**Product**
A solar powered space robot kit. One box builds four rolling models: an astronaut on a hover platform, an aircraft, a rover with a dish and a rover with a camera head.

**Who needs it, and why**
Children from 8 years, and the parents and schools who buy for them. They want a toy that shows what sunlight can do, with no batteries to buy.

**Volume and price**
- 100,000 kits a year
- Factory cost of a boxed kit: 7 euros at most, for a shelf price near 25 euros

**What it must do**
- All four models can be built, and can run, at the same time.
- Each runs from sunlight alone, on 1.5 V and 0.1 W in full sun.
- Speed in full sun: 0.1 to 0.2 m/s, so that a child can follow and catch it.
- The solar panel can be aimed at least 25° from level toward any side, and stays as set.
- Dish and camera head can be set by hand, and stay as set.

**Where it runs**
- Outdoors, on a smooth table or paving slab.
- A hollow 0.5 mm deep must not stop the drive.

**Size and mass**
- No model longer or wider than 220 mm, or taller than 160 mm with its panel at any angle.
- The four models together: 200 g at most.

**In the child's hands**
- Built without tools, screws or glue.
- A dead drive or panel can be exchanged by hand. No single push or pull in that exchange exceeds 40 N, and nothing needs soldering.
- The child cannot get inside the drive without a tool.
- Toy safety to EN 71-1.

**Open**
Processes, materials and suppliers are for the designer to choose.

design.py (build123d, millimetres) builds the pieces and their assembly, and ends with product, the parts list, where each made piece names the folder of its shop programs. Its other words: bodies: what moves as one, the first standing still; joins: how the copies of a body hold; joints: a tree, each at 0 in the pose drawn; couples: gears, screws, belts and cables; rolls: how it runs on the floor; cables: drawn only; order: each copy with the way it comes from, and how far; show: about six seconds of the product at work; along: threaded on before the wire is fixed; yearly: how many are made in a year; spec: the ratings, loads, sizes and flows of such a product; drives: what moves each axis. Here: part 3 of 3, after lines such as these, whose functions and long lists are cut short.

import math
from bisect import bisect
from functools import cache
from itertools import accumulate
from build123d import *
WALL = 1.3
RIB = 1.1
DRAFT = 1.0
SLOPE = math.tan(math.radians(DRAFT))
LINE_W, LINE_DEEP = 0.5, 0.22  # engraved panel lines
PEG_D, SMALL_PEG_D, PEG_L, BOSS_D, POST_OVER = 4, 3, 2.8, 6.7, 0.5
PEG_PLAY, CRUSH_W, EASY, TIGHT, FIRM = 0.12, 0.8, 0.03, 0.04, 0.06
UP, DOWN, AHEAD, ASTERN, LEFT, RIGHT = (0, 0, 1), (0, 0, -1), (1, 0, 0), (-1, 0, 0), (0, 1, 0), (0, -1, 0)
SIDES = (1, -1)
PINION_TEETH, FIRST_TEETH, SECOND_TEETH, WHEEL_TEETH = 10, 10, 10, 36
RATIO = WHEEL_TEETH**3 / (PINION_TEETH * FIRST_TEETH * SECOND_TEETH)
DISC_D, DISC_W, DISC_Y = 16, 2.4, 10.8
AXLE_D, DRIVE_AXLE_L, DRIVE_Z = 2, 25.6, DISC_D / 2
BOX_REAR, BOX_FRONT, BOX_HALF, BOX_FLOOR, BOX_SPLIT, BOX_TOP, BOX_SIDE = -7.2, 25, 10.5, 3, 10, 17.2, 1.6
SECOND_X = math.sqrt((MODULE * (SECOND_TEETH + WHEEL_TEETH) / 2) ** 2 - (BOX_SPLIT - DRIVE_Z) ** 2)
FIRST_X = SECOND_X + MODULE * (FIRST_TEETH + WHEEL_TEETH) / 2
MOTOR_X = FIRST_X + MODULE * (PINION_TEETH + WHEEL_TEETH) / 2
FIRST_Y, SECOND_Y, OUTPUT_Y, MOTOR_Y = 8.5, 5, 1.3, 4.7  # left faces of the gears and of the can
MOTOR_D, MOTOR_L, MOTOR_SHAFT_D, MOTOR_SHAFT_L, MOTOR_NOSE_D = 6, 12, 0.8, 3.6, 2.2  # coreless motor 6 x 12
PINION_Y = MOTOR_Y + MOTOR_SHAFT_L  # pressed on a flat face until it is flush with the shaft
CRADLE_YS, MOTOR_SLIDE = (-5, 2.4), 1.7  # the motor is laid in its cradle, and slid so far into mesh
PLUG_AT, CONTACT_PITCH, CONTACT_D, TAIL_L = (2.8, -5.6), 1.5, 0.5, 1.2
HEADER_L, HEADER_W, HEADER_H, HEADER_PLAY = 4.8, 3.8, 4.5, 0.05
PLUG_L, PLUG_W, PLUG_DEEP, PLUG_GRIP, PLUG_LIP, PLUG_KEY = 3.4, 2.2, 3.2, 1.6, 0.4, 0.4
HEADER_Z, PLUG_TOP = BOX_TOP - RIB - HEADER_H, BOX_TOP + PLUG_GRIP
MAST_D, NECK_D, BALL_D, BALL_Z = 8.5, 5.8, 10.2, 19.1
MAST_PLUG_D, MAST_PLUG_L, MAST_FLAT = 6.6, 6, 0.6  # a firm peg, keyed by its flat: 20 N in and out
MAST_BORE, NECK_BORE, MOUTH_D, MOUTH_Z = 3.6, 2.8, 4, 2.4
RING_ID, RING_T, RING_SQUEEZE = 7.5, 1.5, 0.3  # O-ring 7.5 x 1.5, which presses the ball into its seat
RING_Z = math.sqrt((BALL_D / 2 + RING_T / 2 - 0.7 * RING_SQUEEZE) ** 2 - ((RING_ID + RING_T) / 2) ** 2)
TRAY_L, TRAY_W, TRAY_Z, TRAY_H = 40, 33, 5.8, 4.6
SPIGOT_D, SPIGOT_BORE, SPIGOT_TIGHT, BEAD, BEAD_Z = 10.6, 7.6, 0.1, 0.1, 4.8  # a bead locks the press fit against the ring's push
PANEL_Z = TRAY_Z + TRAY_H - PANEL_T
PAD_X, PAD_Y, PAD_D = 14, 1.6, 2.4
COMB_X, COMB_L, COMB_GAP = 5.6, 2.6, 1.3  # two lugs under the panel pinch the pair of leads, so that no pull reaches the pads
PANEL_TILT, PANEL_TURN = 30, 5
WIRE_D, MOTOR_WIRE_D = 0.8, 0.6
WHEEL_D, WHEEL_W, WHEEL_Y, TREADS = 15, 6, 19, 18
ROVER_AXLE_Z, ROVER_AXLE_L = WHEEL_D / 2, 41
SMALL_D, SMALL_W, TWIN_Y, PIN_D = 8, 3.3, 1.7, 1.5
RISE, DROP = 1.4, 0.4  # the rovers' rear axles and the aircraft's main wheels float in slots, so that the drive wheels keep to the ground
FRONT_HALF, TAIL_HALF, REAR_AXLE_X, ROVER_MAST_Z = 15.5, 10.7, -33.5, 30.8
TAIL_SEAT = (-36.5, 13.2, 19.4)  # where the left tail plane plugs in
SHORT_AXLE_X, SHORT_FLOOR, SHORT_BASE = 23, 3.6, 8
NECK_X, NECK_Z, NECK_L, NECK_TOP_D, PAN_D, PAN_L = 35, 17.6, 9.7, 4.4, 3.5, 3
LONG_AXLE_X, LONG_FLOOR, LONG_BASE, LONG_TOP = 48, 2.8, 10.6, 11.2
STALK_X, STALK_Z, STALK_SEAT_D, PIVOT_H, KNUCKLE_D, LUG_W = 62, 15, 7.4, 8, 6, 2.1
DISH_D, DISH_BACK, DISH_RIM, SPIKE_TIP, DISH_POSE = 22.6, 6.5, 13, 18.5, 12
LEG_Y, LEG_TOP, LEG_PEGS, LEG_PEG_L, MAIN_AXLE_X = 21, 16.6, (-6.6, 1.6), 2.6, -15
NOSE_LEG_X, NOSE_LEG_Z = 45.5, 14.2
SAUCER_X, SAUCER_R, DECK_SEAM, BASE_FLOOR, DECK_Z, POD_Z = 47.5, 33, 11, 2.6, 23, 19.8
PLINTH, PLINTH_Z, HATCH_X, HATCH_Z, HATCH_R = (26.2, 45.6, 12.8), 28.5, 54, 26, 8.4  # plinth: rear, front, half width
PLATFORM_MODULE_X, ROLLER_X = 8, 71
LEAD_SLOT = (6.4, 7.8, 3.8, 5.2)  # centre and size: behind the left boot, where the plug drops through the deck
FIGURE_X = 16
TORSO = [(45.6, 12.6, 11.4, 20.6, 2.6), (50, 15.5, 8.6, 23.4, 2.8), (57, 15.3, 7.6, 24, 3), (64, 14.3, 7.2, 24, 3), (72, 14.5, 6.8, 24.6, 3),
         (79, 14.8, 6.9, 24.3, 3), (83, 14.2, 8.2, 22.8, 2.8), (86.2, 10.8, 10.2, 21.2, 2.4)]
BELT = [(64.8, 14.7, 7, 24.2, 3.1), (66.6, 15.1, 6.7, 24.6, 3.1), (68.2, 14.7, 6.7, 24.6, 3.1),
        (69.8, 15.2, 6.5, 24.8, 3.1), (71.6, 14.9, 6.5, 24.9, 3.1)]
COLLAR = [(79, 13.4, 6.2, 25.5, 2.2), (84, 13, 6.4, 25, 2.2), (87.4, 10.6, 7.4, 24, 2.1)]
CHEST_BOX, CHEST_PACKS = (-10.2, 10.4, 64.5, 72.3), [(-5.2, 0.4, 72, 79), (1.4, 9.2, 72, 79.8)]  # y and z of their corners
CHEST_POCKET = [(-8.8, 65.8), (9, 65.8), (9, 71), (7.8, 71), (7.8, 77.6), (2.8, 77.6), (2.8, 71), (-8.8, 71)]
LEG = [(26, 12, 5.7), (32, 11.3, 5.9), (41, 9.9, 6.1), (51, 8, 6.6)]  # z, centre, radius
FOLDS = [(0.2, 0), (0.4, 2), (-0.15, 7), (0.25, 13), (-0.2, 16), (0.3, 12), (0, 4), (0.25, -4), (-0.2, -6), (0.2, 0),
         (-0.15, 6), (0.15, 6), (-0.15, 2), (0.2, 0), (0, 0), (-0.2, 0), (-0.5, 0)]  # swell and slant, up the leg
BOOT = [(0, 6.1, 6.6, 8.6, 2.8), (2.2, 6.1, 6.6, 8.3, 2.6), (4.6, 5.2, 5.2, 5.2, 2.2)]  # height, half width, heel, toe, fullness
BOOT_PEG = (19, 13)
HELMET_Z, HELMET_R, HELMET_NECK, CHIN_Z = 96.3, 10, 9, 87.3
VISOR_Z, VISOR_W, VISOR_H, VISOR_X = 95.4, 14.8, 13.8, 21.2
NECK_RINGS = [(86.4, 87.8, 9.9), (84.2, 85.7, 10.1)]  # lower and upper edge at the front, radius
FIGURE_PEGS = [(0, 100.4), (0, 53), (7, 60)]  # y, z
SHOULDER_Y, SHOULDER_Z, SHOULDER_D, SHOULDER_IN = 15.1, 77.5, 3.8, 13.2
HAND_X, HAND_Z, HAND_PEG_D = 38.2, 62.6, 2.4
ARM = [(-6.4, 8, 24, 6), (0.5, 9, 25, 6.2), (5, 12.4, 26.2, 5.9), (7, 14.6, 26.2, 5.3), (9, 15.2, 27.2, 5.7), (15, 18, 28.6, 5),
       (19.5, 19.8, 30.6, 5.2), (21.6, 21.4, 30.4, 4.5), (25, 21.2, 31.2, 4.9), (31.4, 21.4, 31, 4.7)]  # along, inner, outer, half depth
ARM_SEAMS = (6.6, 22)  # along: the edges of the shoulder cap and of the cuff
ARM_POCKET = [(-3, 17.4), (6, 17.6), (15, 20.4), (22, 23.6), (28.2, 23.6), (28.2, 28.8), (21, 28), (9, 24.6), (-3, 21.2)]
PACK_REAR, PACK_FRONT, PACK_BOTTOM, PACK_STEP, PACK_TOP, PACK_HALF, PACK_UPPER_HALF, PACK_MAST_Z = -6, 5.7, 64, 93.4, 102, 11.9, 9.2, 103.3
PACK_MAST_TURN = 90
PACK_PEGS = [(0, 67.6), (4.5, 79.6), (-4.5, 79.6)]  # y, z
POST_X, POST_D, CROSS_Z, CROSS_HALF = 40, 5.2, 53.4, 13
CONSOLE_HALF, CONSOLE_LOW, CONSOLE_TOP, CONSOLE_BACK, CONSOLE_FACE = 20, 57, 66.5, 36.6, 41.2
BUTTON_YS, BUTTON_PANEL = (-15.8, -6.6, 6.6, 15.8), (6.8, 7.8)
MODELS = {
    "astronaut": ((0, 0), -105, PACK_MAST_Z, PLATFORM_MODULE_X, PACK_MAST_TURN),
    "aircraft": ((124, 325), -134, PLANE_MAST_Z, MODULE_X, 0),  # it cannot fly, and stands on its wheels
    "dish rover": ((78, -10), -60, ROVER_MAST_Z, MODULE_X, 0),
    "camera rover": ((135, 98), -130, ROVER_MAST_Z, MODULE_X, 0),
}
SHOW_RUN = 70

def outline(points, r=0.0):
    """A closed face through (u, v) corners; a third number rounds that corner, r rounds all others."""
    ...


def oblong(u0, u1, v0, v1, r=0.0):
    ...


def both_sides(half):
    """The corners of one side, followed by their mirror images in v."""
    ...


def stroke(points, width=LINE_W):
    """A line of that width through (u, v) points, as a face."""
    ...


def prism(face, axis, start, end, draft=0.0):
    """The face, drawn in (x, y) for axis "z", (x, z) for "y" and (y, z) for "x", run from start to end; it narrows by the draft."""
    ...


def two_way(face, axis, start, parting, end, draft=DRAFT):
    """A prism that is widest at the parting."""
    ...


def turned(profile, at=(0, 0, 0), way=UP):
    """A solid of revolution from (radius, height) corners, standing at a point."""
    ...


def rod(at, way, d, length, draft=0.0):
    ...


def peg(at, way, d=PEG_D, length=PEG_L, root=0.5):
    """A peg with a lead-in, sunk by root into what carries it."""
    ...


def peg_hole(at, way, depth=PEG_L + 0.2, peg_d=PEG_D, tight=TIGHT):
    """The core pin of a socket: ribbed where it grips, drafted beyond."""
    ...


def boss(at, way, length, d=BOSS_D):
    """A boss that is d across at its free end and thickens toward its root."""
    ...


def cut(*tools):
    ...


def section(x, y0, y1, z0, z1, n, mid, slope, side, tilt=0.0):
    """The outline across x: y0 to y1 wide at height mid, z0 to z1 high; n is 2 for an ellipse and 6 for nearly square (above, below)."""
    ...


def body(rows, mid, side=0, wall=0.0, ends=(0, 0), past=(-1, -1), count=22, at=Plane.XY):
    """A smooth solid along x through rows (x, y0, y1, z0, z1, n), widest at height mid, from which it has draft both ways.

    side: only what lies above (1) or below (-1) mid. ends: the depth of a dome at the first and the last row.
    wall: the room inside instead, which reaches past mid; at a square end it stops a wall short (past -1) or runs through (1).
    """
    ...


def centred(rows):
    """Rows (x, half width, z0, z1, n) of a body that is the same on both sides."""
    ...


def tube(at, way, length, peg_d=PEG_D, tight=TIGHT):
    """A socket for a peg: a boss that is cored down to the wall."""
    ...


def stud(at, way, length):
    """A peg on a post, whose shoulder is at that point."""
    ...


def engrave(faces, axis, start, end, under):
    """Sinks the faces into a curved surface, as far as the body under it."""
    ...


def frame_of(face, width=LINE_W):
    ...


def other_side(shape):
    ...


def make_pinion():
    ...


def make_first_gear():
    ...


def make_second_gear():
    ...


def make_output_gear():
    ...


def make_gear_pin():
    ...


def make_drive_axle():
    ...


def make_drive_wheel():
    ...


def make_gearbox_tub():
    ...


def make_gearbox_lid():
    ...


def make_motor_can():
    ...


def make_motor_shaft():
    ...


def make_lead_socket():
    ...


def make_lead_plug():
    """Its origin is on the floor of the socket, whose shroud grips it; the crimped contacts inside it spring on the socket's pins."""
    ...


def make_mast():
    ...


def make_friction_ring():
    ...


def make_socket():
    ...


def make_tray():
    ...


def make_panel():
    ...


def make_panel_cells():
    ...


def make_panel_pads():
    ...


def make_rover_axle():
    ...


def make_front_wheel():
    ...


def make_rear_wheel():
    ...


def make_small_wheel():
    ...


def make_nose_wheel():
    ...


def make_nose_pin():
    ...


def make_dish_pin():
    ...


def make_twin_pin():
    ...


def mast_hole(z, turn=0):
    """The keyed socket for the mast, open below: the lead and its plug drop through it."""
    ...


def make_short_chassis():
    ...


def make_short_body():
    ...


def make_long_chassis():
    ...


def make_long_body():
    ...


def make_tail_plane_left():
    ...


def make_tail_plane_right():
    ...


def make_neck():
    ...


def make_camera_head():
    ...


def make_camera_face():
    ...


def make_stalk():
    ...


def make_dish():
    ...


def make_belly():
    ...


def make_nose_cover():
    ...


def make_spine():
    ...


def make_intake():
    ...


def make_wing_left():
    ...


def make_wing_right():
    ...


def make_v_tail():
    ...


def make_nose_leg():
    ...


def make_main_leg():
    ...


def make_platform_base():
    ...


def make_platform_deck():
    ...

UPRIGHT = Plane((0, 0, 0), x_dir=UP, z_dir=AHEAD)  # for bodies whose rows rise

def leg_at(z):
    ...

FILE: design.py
def trouser_leg(side):
    """Half of the left leg, lofted through sections that swell and slant into folds."""
    sections = []
    waves = [[u + (v - u) * t for u, v in zip(a, b)] for a, b in zip(FOLDS, FOLDS[1:]) for t in (0, 0.25, 0.75)]
    for k, (swell, slant) in enumerate(waves):
        z = LEG[0][0] + (LEG[-1][0] - LEG[0][0]) * k / (len(waves) - 1)
        y, r = leg_at(z)
        r += swell
        sections.append(Pos(0, y, z) * Rot(slant, 0,
                                           0) * (UPRIGHT * section(0, -r, r, FIGURE_X - r, FIGURE_X + r, (2.2, 2.2), FIGURE_X, 3 * SLOPE, side)))
    return Solid.make_loft(sections)


def helmet_form(wall=0.0, bottom=83.2):
    r = HELMET_R - wall
    with BuildPart() as helmet:
        with BuildSketch(Plane.XZ):
            with BuildLine():
                crown = CenterArc((0, HELMET_Z), r, 90, -90)
                chin = TangentArc(crown @ 1, (HELMET_NECK - wall, CHIN_Z), tangent=(0, -1))
                Polyline(chin @ 1, (HELMET_NECK - wall - 0.1, bottom), (0, bottom), crown @ 0)
            make_face()
        revolve(axis=Axis.Z)
    return Pos(FIGURE_X, 0, 0) * Rot(0, 0, 90) * helmet.part


def smile(low, high, half, sag):
    """A band across the neck, in (y, z), that hangs by sag at the front."""
    arcs = [Edge.make_three_point_arc((-half, z + sag), (0, z), (half, z + sag)) for z in (low, high)]
    return Face(Wire(arcs + [Edge.make_line((s * half, low + sag), (s * half, high + sag)) for s in SIDES]))


def rim_holes(grow=0.0):
    """The eyes for the arms: half of each lies in either shell."""
    return [rod((FIGURE_X, s * (SHOULDER_IN - 1), SHOULDER_Z), (0, s, 0), SHOULDER_D + 0.1 + grow, SHOULDER_Y - SHOULDER_IN + 1.5) for s in SIDES]


def figure_half(side):
    """Front (1) or back (-1) shell of the figure: the rim is the plane x = FIGURE_X."""
    upright = lambda rows, count, wall=0.0: body(rows, FIGURE_X, side, wall, count=count, at=UPRIGHT)
    (_, y, _), far = LEG[0], FIGURE_X + side * 14
    boot = upright([(DECK_Z + z, -y - half, half - y, FIGURE_X - heel, FIGURE_X + toe, n) for z, half, heel, toe, n in BOOT], 7)
    leg, own_half = trouser_leg(side), prism(oblong(-SHOULDER_Y, SHOULDER_Y, 60, 120), "x", FIGURE_X, far, DRAFT)
    bores = [(z, c, r - WALL - 0.3) for z, c, r in [(DECK_Z + 1.5, *LEG[0][1:]), *LEG[1:]]]
    leg_room = body([(z, -c - r, r - c, FIGURE_X - r, FIGURE_X + r, 2.2) for z, c, r in bores], FIGURE_X - side * 0.2, side, count=8, at=UPRIGHT)
    sag = 3.4 if side > 0 else 0.01
    drop = 3.4 - sag
    rings = [prism(smile(low + drop, high + drop, 11, sag), "x", FIGURE_X, far, DRAFT) & rod((FIGURE_X, 0, 80), UP, 2 * r, 14) for low,
             high, r in NECK_RINGS]
    collar = upright(centred(COLLAR), 6) & prism(smile(80.4 + drop, 85.4 + drop / 2, 14, 1.8 * sag), "x", FIGURE_X, far, DRAFT)
    shoulders = lambda d, start, length: [rod((FIGURE_X, s * start, SHOULDER_Z), (0, s, 0), d, length) for s in SIDES]
    head_room = helmet_form(WALL + 0.2, 86.6).fuse(rod((FIGURE_X, 0, 81), UP, 12.4,
        7)).cut(prism(oblong(-20, 20, 86.4, 120), "x", 30, VISOR_X - WALL, DRAFT))
    inside = shoulders(7.8, SHOULDER_IN, 4) + ([] if side > 0 else [tube((FIGURE_X, *p), ASTERN, 12) for p in FIGURE_PEGS])
    inside += [boss((FIGURE_X, *p), AHEAD, 12, PEG_D + 0.2) for p in FIGURE_PEGS if side > 0]
    with BuildPart() as half:
        add([upright(centred(TORSO), 18), leg, other_side(leg), boot, other_side(boot)])
        add([helmet_form() & own_half, collar])
        add([*rings, upright(centred(BELT), 9)])
        add([pad & own_half for pad in shoulders(8.6, SHOULDER_IN, 3)])
        add([prism(oblong(s * 10, s * 16.7, 47.6, 55.4, 1.2), "x", FIGURE_X, FIGURE_X + side * 4.6, 8) for s in SIDES])  # thigh pockets
        cut(upright(centred(TORSO), 18, WALL + 0.1).fuse(leg_room, other_side(leg_room), head_room).cut(*inside))
        cut(*rim_holes())
    return half.part


def visor_outline(by=0.0):
    half, high = VISOR_W / 2 + by, VISOR_H / 2 + by
    return outline([(-half, VISOR_Z - high, 5.6 + by), (half, VISOR_Z - high, 5.6 + by),
                    (half, VISOR_Z + high, 7.1 + by), (-half, VISOR_Z + high, 7.1 + by)])


def make_figure_front():
    with BuildPart() as front:
        add(figure_half(1))
        add(prism(oblong(*CHEST_BOX, 1), "x", 22.6, 26.6, 2).cut(body(centred(TORSO), FIGURE_X, 1, 0.6, count=18, at=UPRIGHT)))
        add([prism(oblong(*pack, 0.5), "x", start, end, 2) for pack, start, end in zip(CHEST_PACKS, (23.8, 23.4), (26, 26.4))])
        cut(prism(outline(CHEST_POCKET, 0.4), "x", 20, 24.4, DRAFT))
        cut(prism(outline([(-4.4, 72.8), (-1.2, 72.8), (-2.8, 75.6)]), "x", 26, 25.6), prism(frame_of(oblong(-5, -0.6, 69, 70.8)), "x", 26.6, 26.3))
        for centre, x in (((5.3, 76.1), 26.4), ((5, 68.4), 26.6)):  # gauge and valve
            add(turned([(0, -0.2), (2.9, -0.2), (2.8, 0.6), (2, 0.6), (1.9, 0.2), (1.2, 0.2), (1.1, 0.8), (0, 0.8)], (x, *centre), AHEAD))
        add([rod((26.2, 5.3 + u, 76.1 + v), AHEAD, 1, 0.6) for u in (-3, 3) for v in (-3, 3)])
        for a in (0.24 * (k - 2.5) for k in range(6)):  # pleats of the collar
            pleat = stroke([(10.4 * math.sin(a), 95 - 12 * math.cos(a)), (12.2 * math.sin(a), 95 - 14.2 * math.cos(a))])
            cut(prism(pleat, "x", FIGURE_X + 9.2 * math.cos(a) ** 1.4 - 0.2, 30))
        cut(prism(visor_outline(0.1), "x", VISOR_X, 30, -DRAFT))
        add(boss((VISOR_X - 3, 0, VISOR_Z), AHEAD, 3, BOSS_D + 0.5))
        cut(peg_hole((VISOR_X, 0, VISOR_Z), ASTERN, 3.1, tight=FIRM))
        add([peg((FIGURE_X, *p), ASTERN) for p in FIGURE_PEGS])
        add([peg((BOOT_PEG[0], s * BOOT_PEG[1], DECK_Z), DOWN) for s in SIDES])
    return front.part


def make_figure_back():
    with BuildPart() as back:
        add(figure_half(-1))
        cut(*(peg_hole((FIGURE_X, *p), ASTERN) for p in FIGURE_PEGS))
        add([stud((PACK_FRONT, *p), ASTERN, 2) for p in PACK_PEGS])
    return back.part


def make_visor():
    with BuildPart() as visor:
        add(helmet_form(0.2) & prism(visor_outline(), "x", VISOR_X, 30, DRAFT))
        cut(turned([(2.15, 0), (2.2, 2.4), (3.6, 2), (4.8, 0)], (VISOR_X, 0, VISOR_Z), AHEAD))
        add(peg((VISOR_X, 0, VISOR_Z), ASTERN))
        arcs = [stroke([(s * (8.4 - 5 * math.cos(a)), VISOR_Z - 0.4 + 5.6 * math.sin(a)) for a in (k * 0.27 for k in range(-4, 5))]) for s in SIDES]
        engrave(arcs, "x", VISOR_X + 1, 30, [helmet_form(0.2 + LINE_DEEP)])
    return visor.part


ARM_SLOPE = math.degrees(math.atan2(SHOULDER_Z - HAND_Z, HAND_X - FIGURE_X))
ARM_L = math.hypot(SHOULDER_Z - HAND_Z, HAND_X - FIGURE_X)


def make_arm_left():
    """Along x from the shoulder; it is cored out from below."""
    sleeve = lambda wall: body([(x, y0, y1, -r, r, 2.8 if x > 24 else 2.2) for x, y0, y1, r in ARM], 0, 0, wall, ends=(5.6, 3.8), count=36)
    with BuildPart() as arm:
        add(sleeve(0))
        cut(prism(outline([(0, -9), (SHOULDER_Y + 0.4, -9), (SHOULDER_Y + 0.15, 0.3), (SHOULDER_Y + 0.4, 9), (0, 9)]), "x", -10, 14))
        cut(prism(outline(ARM_POCKET, 1.4), "z", -7, 2.2, DRAFT))
        engrave([oblong(ARM_L - 0.5, 40, y - 0.25, y + 0.25) for y in (24, 26.2, 28.4)], "z", 0, 8, [sleeve(0.35)])  # fingers
        engrave([oblong(x, x + 0.7, SHOULDER_Y + 0.6, 40) for x in ARM_SEAMS], "z", 0.3, 8, [sleeve(0.35)])
        neck = SHOULDER_Y - SHOULDER_IN + 0.1  # the head of this peg is shut in between the figure's shells
        add(turned([(0, -1), (SHOULDER_D / 2, -1), (SHOULDER_D / 2, neck), (2.7, neck), (2.7, neck + 1.2), (0, neck + 1.2)],
                   (0, SHOULDER_Y, 0), RIGHT))
        add(peg((ARM_L, 21.5, 0), RIGHT, HAND_PEG_D, 21.5 - CONSOLE_HALF + 1.6, 1))
    return arm.part


def make_arm_right():
    return other_side(make_arm_left())


def pack_holes():
    """The holes in the backpack's front, which a side core forms."""
    return [peg_hole((PACK_FRONT, *p), ASTERN, 2.2, tight=FIRM) for p in PACK_PEGS]


def pack_form(wall):
    low, upper = PACK_HALF - wall, PACK_UPPER_HALF - wall
    half = [(low + 0.3, PACK_BOTTOM, 0), (low - 0.2, PACK_STEP - wall), (upper, PACK_STEP - wall, 0), (upper - 0.2, PACK_TOP - wall)]
    lean = 0.6 * SLOPE * (PACK_TOP - PACK_BOTTOM)  # the front is flat: a side core forms it
    front = PACK_FRONT - 1.4 * wall  # thicker, to grip the pegs
    side = [(PACK_REAR - lean + wall, PACK_BOTTOM), (front + lean * bool(wall), PACK_BOTTOM), (front, PACK_TOP + 1),
            (PACK_REAR + 3, PACK_TOP + 1), (PACK_REAR + wall, PACK_TOP - 2 - wall / 2)]
    return prism(outline(half + [(-y, *rest) for y, *rest in half[::-1]], 1.9 - wall), "x", -10, 10) & prism(outline(side), "y", -15, 15)


def make_backpack():
    seat = MAST_D / 2 + 0.15
    with BuildPart() as pack:
        add(pack_form(0))
        cut(pack_form(WALL + 0.2))
        add(turned([(0, 0), (seat, 0), (seat + 0.05, -MAST_PLUG_L / 2), (seat, -MAST_PLUG_L), (0, -MAST_PLUG_L)], (0, 0, PACK_MAST_Z)))
        cut(mast_hole(PACK_MAST_Z, PACK_MAST_TURN), *pack_holes())
        cut(*(prism(stroke([(s * 10.2, 70), (s * 10.2, 91.6), (s * 7.4, 91.6), (s * 7.4, 100.2), (s * 3, 100.2)]),
                    "x", PACK_FRONT, PACK_FRONT - LINE_DEEP) for s in SIDES))
    return pack.part


def make_control_bar():
    r, middle = POST_D / 2, (CONSOLE_LOW + CONSOLE_TOP) / 2
    face = outline(both_sides([(CONSOLE_LOW, CONSOLE_HALF), (CONSOLE_TOP, CONSOLE_HALF), (CONSOLE_TOP, 8.3, 0.2), (CONSOLE_TOP + 2.4, 8.3)]),
                   0.5).mirror(Plane((0, 0, 0), z_dir=(1, -1, 0)))
    with BuildPart() as bar:
        add(two_way(face, "x", CONSOLE_BACK, POST_X, CONSOLE_FACE))
        add(turned([(0, PLINTH_Z), (r - 0.2, PLINTH_Z), (r - 0.2, 32), (r + 0.15, 32), (r + 0.15, 36.5), (r, 36.8), (r, CROSS_Z), (0, CROSS_Z)],
                   (POST_X, 0, 0)))
        add(two_way(oblong(-3.4, 3.4, CROSS_Z, CONSOLE_LOW + 0.5), "x", POST_X - 1.6, POST_X, CONSOLE_FACE - 0.2))
        half = [(r + 0.15, 5.4), (r - 0.4, 5.4), (r - 0.4, 6), (r - 0.1, 6), (r - 0.1, CROSS_HALF, 0.6), (0, CROSS_HALF)]
        add(turned([(u, -v, *c) for u, v, *c in half[::-1]] + half, (POST_X, 0, CROSS_Z), LEFT))
        add(peg((POST_X, 0, PLINTH_Z), DOWN))
        cut(prism(oblong(WALL - CONSOLE_HALF, CONSOLE_HALF - WALL, CONSOLE_LOW + WALL, CONSOLE_TOP - WALL),
                  "x", CONSOLE_BACK, CONSOLE_FACE - 1.3, DRAFT))
        channel = outline(both_sides([(PLINTH_Z + 1.4, 1.1), (CROSS_Z - 1.1, 1.1), (CROSS_Z - 1.1, CROSS_HALF - 1.4),
                                      (CROSS_Z + 1.1, CROSS_HALF - 1.4)])).mirror(Plane((0, 0, 0), z_dir=(1, -1, 0)))
        cut(prism(channel, "x", POST_X - 3, POST_X + 0.6, DRAFT))  # cores post and cross bar from behind
        grip = HAND_PEG_D / 2 + 0.05
        cut(prism(outline([(CONSOLE_BACK, HAND_Z - grip), (HAND_X + grip, HAND_Z - grip, grip - 0.02),
                           (HAND_X + grip, HAND_Z + grip, grip - 0.02), (CONSOLE_BACK, HAND_Z + grip)]), "y", -25, 25))
        across, high = BUTTON_PANEL
        for y in BUTTON_YS:
            cut(prism(frame_of(oblong(y - across / 2, y + across / 2, middle - high / 2, middle + high / 2)), "x", CONSOLE_FACE, CONSOLE_FACE - 0.3))
            add(turned([(0, 0), (2.4, 0), (1.6, 2.4), (1.1, 2.4), (1, 2.1), (0, 2.1)], (CONSOLE_FACE, y, middle), AHEAD))
        cut(rod((CONSOLE_FACE, 0, middle), ASTERN, 2.8, 0.35),
            prism(oblong(-2.4, 2.4, CONSOLE_TOP + 0.3, CONSOLE_TOP + 3), "x", CONSOLE_FACE, CONSOLE_FACE - 1))
    return bar.part


# ---------------------------------------------------------------- where the pieces go

FRAMES = [Pos(*at) * Rot(0, 0, heading) for at, heading, *_ in MODELS.values()]
ASTRONAUT, AIRCRAFT, DISH_ROVER, CAMERA_ROVER = FRAMES
MODULES = [frame * Pos(row[3], 0, 0) for frame, row in zip(FRAMES, MODELS.values())]
MASTS = [frame * Pos(0, 0, row[2]) * Rot(0, 0, row[4]) for frame, row in zip(FRAMES, MODELS.values())]
BALLS = [mast * Pos(0, 0, BALL_Z) for mast in MASTS]

TO_LEFT, TO_RIGHT = Rot(-90, 0, 0), Rot(90, 0, 0)  # a round piece's own z points that way
ROVER_AXLES = [rover * Pos(x, 0, ROVER_AXLE_Z) for rover,
               front in ((DISH_ROVER, LONG_AXLE_X), (CAMERA_ROVER, SHORT_AXLE_X)) for x in (front, REAR_AXLE_X)]
TWIN_AXLES = [ASTRONAUT * Pos(ROLLER_X, 0, SMALL_D / 2), *(AIRCRAFT * Pos(MAIN_AXLE_X, s * LEG_Y, SMALL_D / 2) for s in SIDES)]
NOSE_AXLE = AIRCRAFT * Pos(NOSE_LEG_X, 0, SMALL_D / 2)
PIVOT = DISH_ROVER * Pos(STALK_X, 0, STALK_Z + PIVOT_H)
HEAD = CAMERA_ROVER * Pos(NECK_X, 0, NECK_Z + NECK_L)
SHOULDERS = ASTRONAUT * Pos(FIGURE_X, 0, SHOULDER_Z) * Rot(0, ARM_SLOPE, 0)


def meshing(teeth, turn, toward, mate_teeth):
    """The turn of a gear that meshes with one of that turn, seen from which it lies at the angle toward."""
    return toward + 180 - (180 - teeth * (toward - turn)) / mate_teeth


SECOND_TURN = meshing(WHEEL_TEETH, 0, math.degrees(math.atan2(BOX_SPLIT - DRIVE_Z, SECOND_X)), SECOND_TEETH)
FIRST_TURN = meshing(WHEEL_TEETH, SECOND_TURN, 0, FIRST_TEETH)
PINION_TURN = meshing(WHEEL_TEETH, FIRST_TURN, 0, PINION_TEETH)


def in_modules(x, y, z, turn=0, way=TO_RIGHT):
    return [module * Pos(x, y, z) * way * Rot(0, 0, turn) for module in MODULES]


def wheel_pairs(axles, y):
    return [axle * Pos(0, s * y, 0) * way for axle in axles for s, way in zip(SIDES, (TO_LEFT, TO_RIGHT))]


if __name__ == "__main__":
    can, shaft, lead_socket, lead_plug = make_motor_can(), make_motor_shaft(), make_lead_socket(), make_lead_plug()
    pinion, first_gear, second_gear, output_gear = make_pinion(), make_first_gear(), make_second_gear(), make_output_gear()
    tub, lid, gear_pin, drive_axle, drive_wheel = make_gearbox_tub(), make_gearbox_lid(), make_gear_pin(), make_drive_axle(), make_drive_wheel()
    mast, socket, ring, tray = make_mast(), make_socket(), make_friction_ring(), make_tray()
    panel, cells, pads = make_panel(), make_panel_cells(), make_panel_pads()
    rover_axle, front_wheel, rear_wheel, small_wheel = make_rover_axle(), make_front_wheel(), make_rear_wheel(), make_small_wheel()
    twin_pin, main_leg, tail_left, tail_right = make_twin_pin(), make_main_leg(), make_tail_plane_left(), make_tail_plane_right()
    assembly = Compound(children=[
        ASTRONAUT * make_platform_base(),  # Platform base-1
        ASTRONAUT * make_platform_deck(),  # Platform deck-1
        ASTRONAUT * make_figure_front(),  # Figure front-1
        ASTRONAUT * make_figure_back(),  # Figure back-1
        ASTRONAUT * make_visor(),  # Visor-1
        SHOULDERS * make_arm_left(),  # Arm left-1
        SHOULDERS * make_arm_right(),  # Arm right-1
        ASTRONAUT * make_backpack(),  # Backpack-1
        ASTRONAUT * make_control_bar(),  # Control bar-1
        AIRCRAFT * make_belly(),  # Belly-1
        AIRCRAFT * make_spine(),  # Spine-1
        AIRCRAFT * make_nose_cover(),  # Nose cover-1
        AIRCRAFT * make_intake(),  # Intake-1
        AIRCRAFT * make_wing_left(),  # Wing left-1
        AIRCRAFT * make_wing_right(),  # Wing right-1
        AIRCRAFT * make_v_tail(),  # V tail-1
        AIRCRAFT * Pos(NOSE_LEG_X, 0, 0) * make_nose_leg(),  # Nose leg-1
        *[AIRCRAFT * Pos(0, s * LEG_Y, 0) * main_leg for s in SIDES],  # Main leg
        DISH_ROVER * make_long_chassis(),  # Long chassis-1
        DISH_ROVER * make_long_body(),  # Long body-1
        DISH_ROVER * Pos(STALK_X, 0, STALK_Z) * make_stalk(),  # Stalk-1
        PIVOT * Rot(0, 90 - DISH_POSE, 0) * make_dish(),  # Dish-1
        CAMERA_ROVER * make_short_chassis(),  # Short chassis-1
        CAMERA_ROVER * make_short_body(),  # Short body-1
        CAMERA_ROVER * Pos(NECK_X, 0, NECK_Z) * make_neck(),  # Neck-1
        HEAD * make_camera_head(),  # Camera head-1
        HEAD * make_camera_face(),  # Camera face-1
        *[rover * Pos(*TAIL_SEAT) * tail_left for rover in FRAMES[2:]],  # Tail plane left
        *[rover * Pos(TAIL_SEAT[0], -TAIL_SEAT[1], TAIL_SEAT[2]) * tail_right for rover in FRAMES[2:]],  # Tail plane right
        *[axle * TO_LEFT * rover_axle for axle in ROVER_AXLES],  # Rover axle
        *[place * front_wheel for place in wheel_pairs(ROVER_AXLES[::2], WHEEL_Y)],  # Front wheel
        *[place * rear_wheel for place in wheel_pairs(ROVER_AXLES[1::2], WHEEL_Y)],  # Rear wheel
        *[place * small_wheel for place in wheel_pairs(TWIN_AXLES, TWIN_Y + SMALL_W / 2)],  # Small wheel
        NOSE_AXLE * TO_LEFT * make_nose_wheel(),  # Nose wheel-1
        *[axle * TO_LEFT * twin_pin for axle in TWIN_AXLES],  # Twin pin
        NOSE_AXLE * TO_LEFT * make_nose_pin(),  # Nose pin-1
        PIVOT * TO_RIGHT * make_dish_pin(),  # Dish pin-1
        *[module * tub for module in MODULES],  # Gearbox tub
        *[module * lid for module in MODULES],  # Gearbox lid
        *[place * can for place in in_modules(MOTOR_X, MOTOR_Y, BOX_SPLIT, way=TO_LEFT)],  # Motor can
        *[place * shaft for place in in_modules(MOTOR_X, MOTOR_Y, BOX_SPLIT, way=TO_LEFT)],  # Motor shaft
        *[place * pinion for place in in_modules(MOTOR_X, PINION_Y, BOX_SPLIT, PINION_TURN)],  # Pinion
        *[place * first_gear for place in in_modules(FIRST_X, FIRST_Y, BOX_SPLIT, FIRST_TURN)],  # First gear
        *[place * second_gear for place in in_modules(SECOND_X, SECOND_Y, BOX_SPLIT, SECOND_TURN)],  # Second gear
        *[place * output_gear for place in in_modules(0, OUTPUT_Y, DRIVE_Z)],  # Output gear
        *[module * Pos(x, 0, BOX_SPLIT) * TO_LEFT * gear_pin for module in MODULES for x in (FIRST_X, SECOND_X)],  # Gear pin
        *[place * drive_axle for place in in_modules(0, 0, DRIVE_Z)],  # Drive axle
        *[place * drive_wheel for place in wheel_pairs([module * Pos(0, 0, DRIVE_Z) for module in MODULES], DISC_Y)],  # Drive wheel
        *[module * Pos(*PLUG_AT, HEADER_Z) * lead_socket for module in MODULES],  # Lead socket
        *[module * Pos(*PLUG_AT, HEADER_Z + HEADER_H - PLUG_DEEP) * lead_plug for module in MODULES],  # Lead plug
        *[place * mast for place in MASTS],  # Mast
        *[place * socket for place in BALLS],  # Socket
        *[place * Pos(0, 0, RING_Z) * ring for place in BALLS],  # Friction ring
        *[place * tray for place in BALLS],  # Tray
        *[place * Pos(0, 0, PANEL_Z) * panel for place in BALLS],  # Panel
        *[place * Pos(0, 0, PANEL_Z) * cells for place in BALLS],  # Panel cells
        *[place * Pos(0, 0, PANEL_Z) * pads for place in BALLS],  # Panel pads
    ])


# ---------------------------------------------------------------- the product


def point(frame, *at):
    return [round(v, 3) for v in (frame * Pos(*at)).position]


def along(frame, way):
    return [round(v, 5) for v in (frame * Pos(*way)).position - frame.position]


def copies(name, *numbers):
    return [f"{name}-{n}" for n in numbers]


def put(frame, way, travel, *names):
    return {"put": list(names), "from": along(frame, way), "travel": travel}


def rolled_in(module, name, mate, centre):
    """A compound gear comes down beside its mate, is brought into mesh, and rolls down the mate's teeth into its seat."""
    x, z = (u + (v - u) * WHEEL_TEETH / (WHEEL_TEETH + FIRST_TEETH) for u, v in zip(mate, centre))
    return {"put": [name], "turn": {"at": point(module, x, 0, z), "axis": along(module, RIGHT), "angle": 14},
            "path": [along(module, move) for move in ((0.7, 0, 0.3), (0, 0, 12))]}


def group(name, first, *steps):
    return {"group": name, "steps": [{"put": first if isinstance(first, list) else [first]}, *steps]}


def hinge(name, on, frame, way=LEFT, **more):
    return {"name": name, "type": "hinge", "on": on, "moves": name, "at": point(frame, 0, 0, 0), "axis": along(frame, way), **more}


def floating(name, on, frame):
    """An axle that turns, and that the ground moves up and down in its slot."""
    return {**hinge(name, on, frame, UP), "type": "turn-slide", "about": along(frame, LEFT), "range": {"slide": [-DROP, RISE]}, "holds_by": "load"}


def coil(x, along_x, across, z0, z1, first, last):
    """Spots and headings, a quarter turn apart, of spare lead that winds from z0 to z1 round an oval about (x, 0)."""
    quarters = [(k * math.pi / 2, z0 + (z1 - z0) * (k - first) / (last - first)) for k in range(first, last + 1)]
    return [((x + along_x * math.cos(a), across * math.sin(a), z), (-math.sin(a), math.cos(a), 0)) for a, z in quarters]


def lead(d, finish, *way):
    return {"d": d, "finish": finish, "through": [[on, point(frame, *at), along(frame, toward)] for on, frame, at, toward in way]}


WHITE, LIGHT, GREY, SLATE, DARK = (f"#{colour} plastic" for colour in ("f2f2f0", "b4b8ba", "879094", "62676a", "43484a"))
MOULDED = {
    WHITE: ["Platform deck", "Figure front", "Figure back", "Arm left", "Arm right", "Nose cover", "Wing left", "Wing right",
            "V tail", "Stalk", "Dish", "Neck", "Camera head", "Mast", "Socket", "Tray"],
    LIGHT: ["Backpack", "Intake", "Camera face"],
    GREY: ["Control bar", "Belly", "Spine", "Long chassis", "Long body", "Short body", "Tail plane left", "Tail plane right"],
    SLATE: ["Visor", "Short chassis", "Nose leg", "Front wheel", "Rear wheel"],
    DARK: ["Platform base", "Main leg", "Small wheel", "Nose wheel", "Gearbox tub", "Gearbox lid", "Drive wheel"],
}
MOTOR = "coreless solar motor 6 x 12, shaft 0.8, wound to order: 1.5 V, 5700 rpm, 0.012 W, 8300 rpm without load"
PANEL = "small solar panel 1.5 V 0.1 W, 36 x 30 x 2.5, epoxy"
folder = lambda name: name.lower().replace(" ", "_")
GEARS = ["Pinion", "First gear", "Second gear", "Output gear"]
SHAFTS = ["Gear pin", "Drive axle", "Rover axle", "Twin pin", "Nose pin", "Dish pin"]
pieces = {
    **{name: {"folder": folder(name), "material": "ABS", "finish": finish} for finish, names in MOULDED.items() for name in names},
    **{name: {"folder": folder(name), "material": "acetal (POM)", "finish": "#ece8dc plastic"} for name in GEARS},
    **{name: {"folder": folder(name), "material": "cold-heading steel C10C", "finish": "nickel"} for name in SHAFTS},
    "Friction ring": {"bought": f"ORING {RING_ID}x{RING_T}", "material": "silicone rubber, 40 Shore A"},
    "Motor can": {"bought": MOTOR, "material": "steel, nickel plated", "finish": "nickel", "grams": 1.8},
    "Motor shaft": {"bought": MOTOR, "material": "stainless steel", "finish": "steel"},
    "Lead socket": {"bought": "keyed 2-pin socket, shrouded header connector, 1.5 mm pitch, 50 V 1 A", "material": "nylon, tinned brass",
                    "finish": "#ece8dc plastic", "grams": 0.1},
    "Lead plug": {"bought": "keyed 2-pin plug, crimp connector, 1.5 mm pitch, 50 V 1 A", "material": "nylon, tinned phosphor bronze",
                  "finish": "#ece8dc plastic", "grams": 0.08},
    "Panel": {"bought": PANEL, "material": "fibreglass and epoxy", "finish": "#26272b plastic", "grams": 3.9},
    "Panel cells": {"bought": PANEL, "material": "silicon", "finish": "#1b1e33 plastic", "grams": 0.5},
    "Panel pads": {"bought": PANEL, "material": "tinned copper", "finish": "tinned"},
}

bodies = {
    "astronaut": [f"{name}-1" for name in ("Platform base", "Platform deck", "Figure front", "Figure back",
                                           "Visor", "Arm left", "Arm right", "Backpack", "Control bar")],
    "aircraft": [f"{name}-1" for name in ("Belly", "Spine", "Nose cover", "Intake", "Wing left",
                                          "Wing right", "V tail", "Nose leg")] + copies("Main leg", 1, 2),
    "dish rover": ["Long chassis-1", "Long body-1", "Stalk-1", "Dish pin-1", "Tail plane left-1", "Tail plane right-1"],
    "camera rover": ["Short chassis-1", "Short body-1", "Neck-1", "Tail plane left-2", "Tail plane right-2"],
    "dish": ["Dish-1"],
    "camera": ["Camera head-1", "Camera face-1"],
    "nose wheel": ["Nose wheel-1", "Nose pin-1"],
}
pressed = [
    ("Figure front-1", "Figure back-1"), ("Figure front-1", "Platform deck-1"), ("Visor-1", "Figure front-1"),
    ("Backpack-1", "Figure back-1"), ("Control bar-1", "Platform deck-1"),
    *((f"{name}-1", "Belly-1") for name in ("Wing left", "Wing right", "V tail", "Nose leg")), ("Intake-1", "Spine-1"),
    ("Main leg-1", "Wing left-1"), ("Main leg-2", "Wing right-1"), ("Nose wheel-1", "Nose pin-1"),
    ("Stalk-1", "Long body-1"), ("Dish pin-1", "Stalk-1"), ("Neck-1", "Short body-1"), ("Camera face-1", "Camera head-1"),
    *((f"Tail plane {hand}-{n}", shell) for n, shell in ((1, "Long body-1"), (2, "Short body-1")) for hand in ("left", "right")),
    ("Platform deck-1", "Platform base-1"), ("Spine-1", "Belly-1"), ("Nose cover-1", "Belly-1"),
    ("Long body-1", "Long chassis-1"), ("Short body-1", "Short chassis-1"),
]
snapped, potted, joints, couples, drives, cables, units = [], [], [], [], [], [], []

DRIFT = {name: Vector(along(frame, AHEAD)) - Vector(along(ASTRONAUT, AHEAD)) for name, frame in list(zip(MODELS, FRAMES))[1:]}
for (name, drift), frame in zip(DRIFT.items(), FRAMES[1:]):
    joints.append({"name": f"{name} run", "type": "slide", "on": "astronaut", "moves": name, "at": point(frame, 0, 0, DRIVE_Z),
                   "axis": list(drift.normalized()), "range": [0, math.ceil(SHOW_RUN * drift.length)], "loose": True})

# Electrics, the same in each model. One rail: the panel, 1.5 V and 70 mA in full sun. It feeds the motor directly (9 mA to start, 40 mA stalled).
# Red lead: plus pad, comb, mast, plug, rear pin of the socket, motor. Black lead: motor, front pin, plug, mast, comb, minus pad.
# There is no switch, driver, fuse or sensor: shade stops it, and the panel gives no more than a stalled motor bears.
# The pair is 170 long in every model. It hangs from the open foot of the backpack to the slot in the deck, behind the astronaut's left leg;
# the spare, 50 or more, is tucked up over the module
ROVER_LOOP = [((0, 0, 21.4), DOWN), ((0, 3, 18.3), LEFT), ((-2.8, 5.6, 18.3), ASTERN), *coil(-0.7, 4.6, 5.9, 18.3, 23.7, 2, 14)]
PLANE_LOOP = [((0, 0, 31), DOWN), ((0, 3, 27.6), LEFT), ((-2.8, 5.6, 27.4), ASTERN), *coil(2.8, 9.6, 5.4, 27.2, 23, 2, 10)]
DECK_LOOP = [((0, 7, PACK_BOTTOM), DOWN), ((*LEAD_SLOT[:2], DECK_Z + 2), DOWN), ((*LEAD_SLOT[:2], 21.8), DOWN), ((9.6, 7.8, 18.4), AHEAD),
             ((18.6, 7.4, 18.4), AHEAD), ((22.8, 3, 18.4), RIGHT), ((22.8, -0.6, 18.4), RIGHT), ((19.8, -3.6, 18.4), ASTERN),
             ((16.8, -0.6, 18.9), LEFT), ((13.8, 2.4, 19.8), ASTERN), ((10.8, -0.5, 20.5), RIGHT)]
# What carries the module, what carries the mast, and the loop between them
HOSTS = [("Platform deck-1", "Backpack-1", DECK_LOOP), ("Belly-1", "Spine-1", PLANE_LOOP),
         ("Long body-1", "Long body-1", ROVER_LOOP), ("Short body-1", "Short body-1", ROVER_LOOP)]
for n, (name, frame, module, ball_at, (under, over, loop)) in enumerate(zip(MODELS, FRAMES, MODULES, BALLS, HOSTS), 1):
    pins, wheels = (copies(piece, 2 * n - 1, 2 * n) for piece in ("Gear pin", "Drive wheel"))
    header_n, plug_n = f"Lead socket-{n}", f"Lead plug-{n}"
    tub_n, lid_n, can_n, shaft_n, pinion_n, first_n, second_n, output_n, axle_n, mast_n, socket_n, ring_n, tray_n = (
        f"{piece}-{n}" for piece in ("Gearbox tub", "Gearbox lid", "Motor can", "Motor shaft", "Pinion", "First gear", "Second gear",
                                     "Output gear", "Drive axle", "Mast", "Socket", "Friction ring", "Tray"))
    panel_n = [f"{piece}-{n}" for piece in ("Panel", "Panel cells", "Panel pads")]
    drive, second, first, rotor, aim = (f"{name} {what}" for what in ("drive", "second gear", "first gear", "rotor", "panel"))
    bodies[name] += [tub_n, lid_n, can_n, mast_n, header_n, plug_n, *pins]
    bodies |= {drive: [axle_n, output_n, *wheels], second: [second_n], first: [first_n],
               rotor: [shaft_n, pinion_n], aim: [socket_n, ring_n, tray_n, *panel_n]}
    pressed += [(lid_n, tub_n), (lid_n, under), (pinion_n, shaft_n), (output_n, axle_n), (socket_n, tray_n),
                (mast_n, over), (plug_n, header_n), *((w, axle_n) for w in wheels)]
    snapped += [(lid_n, tub_n), (panel_n[0], tray_n)]
    potted.append((panel_n[1], panel_n[0]))
    joints += [hinge(drive, name, module * Pos(0, 0, DRIVE_Z)), hinge(second, name, module * Pos(SECOND_X, SECOND_Y - 2, BOX_SPLIT)),
               hinge(first, name, module * Pos(FIRST_X, SECOND_Y, BOX_SPLIT)),
               hinge(rotor, name, module * Pos(MOTOR_X, MOTOR_Y, BOX_SPLIT))]
    aiming = {"tilt": [-PANEL_TILT, PANEL_TILT], "lean": [-PANEL_TILT, PANEL_TILT], "turn": [-PANEL_TURN, PANEL_TURN]}
    joints.append({"name": aim, "type": "ball", "on": name, "moves": aim, "at": point(ball_at, 0, 0, 0),
                   "axis": list(UP), "holds_by": [ring_n, mast_n], "range": aiming})
    couples += [{"follows": second, "drive": drive, "ratio": -WHEEL_TEETH / SECOND_TEETH, "between": [second_n, output_n]},
                {"follows": first, "drive": second, "ratio": -WHEEL_TEETH / FIRST_TEETH, "between": [first_n, second_n]},
                {"follows": rotor, "drive": first, "ratio": -WHEEL_TEETH / PINION_TEETH, "between": [pinion_n, first_n]}]
    # 0.02 mN m at 5700 rpm on 1.5 V and 0.07 stalled at the motor, three stages of 90%
    drives.append({"joint": drive, "by": [can_n, shaft_n], "rated": round(0.02e-3 * RATIO * 0.9**3, 4),
                   "peak": round(0.07e-3 * RATIO * 0.9**3, 4), "speed": round(5700 * 6 / RATIO)})
    for s, finish in zip(SIDES, ("red rubber", "black rubber")):
        beside, pinched, flat_z = s * (WIRE_D / 2 + 0.1), s * COMB_GAP / 4, (TRAY_Z + RIB + PANEL_Z) / 2
        x, y = PLUG_AT[0] - s * CONTACT_PITCH / 2, PLUG_AT[1]
        in_tray = [(aim, ball_at, (PAD_X, s * PAD_Y, PANEL_Z - WIRE_D / 2), ASTERN), (aim, ball_at, (COMB_X + COMB_L, pinched, flat_z), ASTERN),
                   (aim, ball_at, (SPIGOT_BORE / 2, pinched, flat_z), ASTERN)]
        down_mast = [(name, ball_at, at, DOWN) for at in ((0, beside, MOUTH_Z + 1), (-beside, 0, -BALL_Z - MAST_PLUG_L))]
        # side by side where the pair hangs, one over the other where it lies
        hanging = Pos(Vector(-beside, 0, 0).rotate(Axis.Z, MODELS[name][4]))
        slack = [(name, frame * (hanging if way == DOWN else Pos(0, 0, beside)), at, way) for at, way in loop]
        cables.append(lead(WIRE_D, finish, *in_tray, *down_mast, *slack, (name, module, (x, y, PLUG_TOP), DOWN)))
        tail_z, out = HEADER_Z - TAIL_L / 2, -7.8
        cables.append(lead(MOTOR_WIRE_D, finish, (name, module, (x, y - CONTACT_D / 2, tail_z), RIGHT),
                           *((name, module, (u, out, tail_z + 0.4 + 0.8 * beside), AHEAD) for u in (6.2, 14)),
                           (name, module, (MOTOR_X - 1.2, MOTOR_Y - MOTOR_L + 0.3, BOX_SPLIT + 0.6 + 2 * beside), (1, 0.6, -0.3))))
    units += [
        group(f"{name} motor", [can_n, shaft_n], put(frame, LEFT, 4, pinion_n)),
        group(f"{name} first shaft", first_n, put(frame, RIGHT, 20, pins[0])),
        group(f"{name} second shaft", second_n, put(frame, RIGHT, 20, pins[1])),
        group(f"{name} axle", axle_n, put(frame, LEFT, 16, output_n)),
        group(f"{name} lid", lid_n, put(frame, DOWN, 12, header_n)),
        group(f"{name} module", tub_n, put(frame, UP, 12, f"@{name} axle"),
              rolled_in(module, f"@{name} second shaft", (0, DRIVE_Z), (SECOND_X, BOX_SPLIT)),
              rolled_in(module, f"@{name} first shaft", (SECOND_X, BOX_SPLIT), (FIRST_X, BOX_SPLIT)),
              {"put": [f"@{name} motor"], "path": [along(frame, move) for move in ((0, -MOTOR_SLIDE, 0), (0, 0, 12))]},
              put(frame, UP, 12, f"@{name} lid"), put(frame, LEFT, 4, wheels[0]), put(frame, RIGHT, 4, wheels[1]), put(frame, UP, 6, plug_n)),
        group(f"{name} mast", socket_n, put(frame, UP, 32, mast_n), put(frame, UP, 8, ring_n),
              put(frame, UP, 8, tray_n), put(frame, UP, 6, *panel_n)),
    ]

for n, (name, on, axle) in enumerate(zip(("roller", "left main wheels", "right main wheels"), ("astronaut", "aircraft", "aircraft"), TWIN_AXLES), 1):
    bodies[name] = [f"Twin pin-{n}", *copies("Small wheel", 2 * n - 1, 2 * n)]
    pressed += [(wheel, bodies[name][0]) for wheel in bodies[name][1:]]
    joints.append((hinge if name == "roller" else floating)(name, on, axle))
for n, axle in enumerate(ROVER_AXLES):
    rover, end, pair = list(MODELS)[2 + n // 2], ("Front", "Rear")[n % 2], n // 2 * 2
    name = f"{rover} {end.lower()} axle"
    bodies[name] = [f"Rover axle-{n + 1}", *copies(f"{end} wheel", pair + 1, pair + 2)]
    pressed += [(wheel, bodies[name][0]) for wheel in bodies[name][1:]]
    joints.append((hinge if end == "Front" else floating)(name, rover, axle))
joints += [hinge("nose wheel", "aircraft", NOSE_AXLE), hinge("dish", "dish rover", PIVOT, RIGHT, range=[-20, 120], holds_by=["Dish-1", "Dish pin-1"])]
# The head's slit socket springs on the neck: that grip keeps it on, not its weight, and a hand pulls it off
joints.append(hinge("camera", "camera rover", HEAD, UP, holds_by=["Camera head-1", "Neck-1"], lifts_off=True))


def power_steps(name, frame):
    """The shared units go in last: the lead is dropped through the mast's hole and plugged in below, before the module is pushed home."""
    return [put(frame, UP, 8, f"@{name} mast"), put(frame, DOWN, 22, f"@{name} module")]


def rover_steps(name, frame, n, chassis, shell):
    steps = [put(frame, UP, 30, shell)]
    for end in ("front", "rear"):
        axle, left, right = bodies[f"{name} {end} axle"]
        steps += [put(frame, LEFT, 42, axle), put(frame, LEFT, 12, left), put(frame, RIGHT, 12, right)]
    return [chassis, *steps, put(frame, UP, 5, f"Tail plane left-{n}", f"Tail plane right-{n}")]


order = [
    *units,
    group("roller", "Twin pin-1", put(ASTRONAUT, LEFT, 5, "Small wheel-1"), put(ASTRONAUT, RIGHT, 5, "Small wheel-2")),
    group("figure", "Figure back-1", put(ASTRONAUT, AHEAD, 30, "Arm left-1", "Arm right-1"),
          put(ASTRONAUT, AHEAD, 32, "Figure front-1"), put(ASTRONAUT, AHEAD, 8, "Visor-1"),
          put(ASTRONAUT, ASTERN, 5, "Backpack-1"), put(ASTRONAUT, AHEAD, 8, "Control bar-1")),
    {"put": ["Platform base-1"]}, put(ASTRONAUT, UP, 12, "@roller"), put(ASTRONAUT, UP, 20, "Platform deck-1"),
    put(ASTRONAUT, UP, 8, "@figure"), *power_steps("astronaut", ASTRONAUT),
    group("back", "Spine-1", put(AIRCRAFT, AHEAD, 4, "Intake-1")),
    group("nose gear", "Nose leg-1", put(AIRCRAFT, DOWN, 10, "Nose wheel-1"), put(AIRCRAFT, LEFT, 7, "Nose pin-1")),
    *(group(f"main gear {n}", f"Main leg-{n}", put(AIRCRAFT, LEFT, 8, f"Twin pin-{n + 1}"), put(AIRCRAFT, LEFT, 5, f"Small wheel-{2 * n + 1}"),
            put(AIRCRAFT, RIGHT, 5, f"Small wheel-{2 * n + 2}")) for n in (1, 2)),
    group("aircraft", "Belly-1", put(AIRCRAFT, UP, 5, "V tail-1"), put(AIRCRAFT, UP, 16, "@back"), put(AIRCRAFT, UP, 14, "Nose cover-1"),
          put(AIRCRAFT, LEFT, 8, "Wing left-1"), put(AIRCRAFT, RIGHT, 8, "Wing right-1"),
          *(put(AIRCRAFT, DOWN, 5, f"@{gear}") for gear in ("nose gear", "main gear 1", "main gear 2")), *power_steps("aircraft", AIRCRAFT)),
    group("aerial", "Stalk-1", put(DISH_ROVER, UP, 8, "Dish-1"), put(DISH_ROVER, RIGHT, 7, "Dish pin-1")),
    group("dish rover", *rover_steps("dish rover", DISH_ROVER, 1, "Long chassis-1", "Long body-1"),
          put(DISH_ROVER, UP, 5, "@aerial"), *power_steps("dish rover", DISH_ROVER)),
    group("camera", "Camera head-1", put(CAMERA_ROVER, AHEAD, 8, "Camera face-1")),
    group("camera rover", *rover_steps("camera rover", CAMERA_ROVER, 2, "Short chassis-1", "Short body-1"),
          put(CAMERA_ROVER, UP, 9, "Neck-1"), put(CAMERA_ROVER, UP, 5, "@camera"), *power_steps("camera rover", CAMERA_ROVER)),
    *(put(ASTRONAUT, UP, 20, f"@{name}") for name in DRIFT),
]

turns = lambda d: round(math.degrees(SHOW_RUN / (d / 2)))
running = {
    "roll": SHOW_RUN,
    **{f"{name} run": round(SHOW_RUN * drift.length, 1) for name, drift in DRIFT.items()},
    **{f"{name} drive": turns(DISC_D) for name in DRIFT},
    **{name: turns(SMALL_D) for name in ("nose wheel", "left main wheels.turn", "right main wheels.turn")},
    **{f"{rover} {axle}": turns(WHEEL_D) for rover in ("dish rover", "camera rover") for axle in ("front axle", "rear axle.turn")},
}
product = {
    "name": "4 in 1 solar space kit",
    "yearly": 100000,
    "pieces": pieces,
    "bodies": bodies,
    # Nothing is glued in the kit: the cells come potted in the bought panel's epoxy
    "joins": [[*pair, how] for how, pairs in (("press", pressed), ("snap", snapped), ("glue", potted)) for pair in pairs],
    "joints": joints,
    "couples": couples,
    "drives": drives,
    "rolls": {"along": along(ASTRONAUT, AHEAD),
              "wheels": [["astronaut drive", "Drive wheel-1"], ["astronaut drive", "Drive wheel-2"],
                         ["roller", "Small wheel-1"], ["roller", "Small wheel-2"]]},
    "cables": cables,
    "order": order,
    "show": [
        {"move": {f"{name} panel.{way}": angle for name in MODELS for way, angle in (("tilt", 18), ("lean", -12))}, "seconds": 1.2},
        {"move": {"dish": 50, "camera": 40}, "seconds": 1},
        {"move": running, "seconds": 3, "steady": True},
        {"move": {"dish": 0, "camera": -30}, "seconds": 1},
    ],
    # A held wheel stalls its motor, and a pushed one turns it, so the gears carry no more than the stall torque.
    "spec": {"grams": 170, "volts": 1.5, "watts": 0.1, "loads": [{"joint": drive["joint"], "newton_metres": drive["peak"]} for drive in drives]},
}
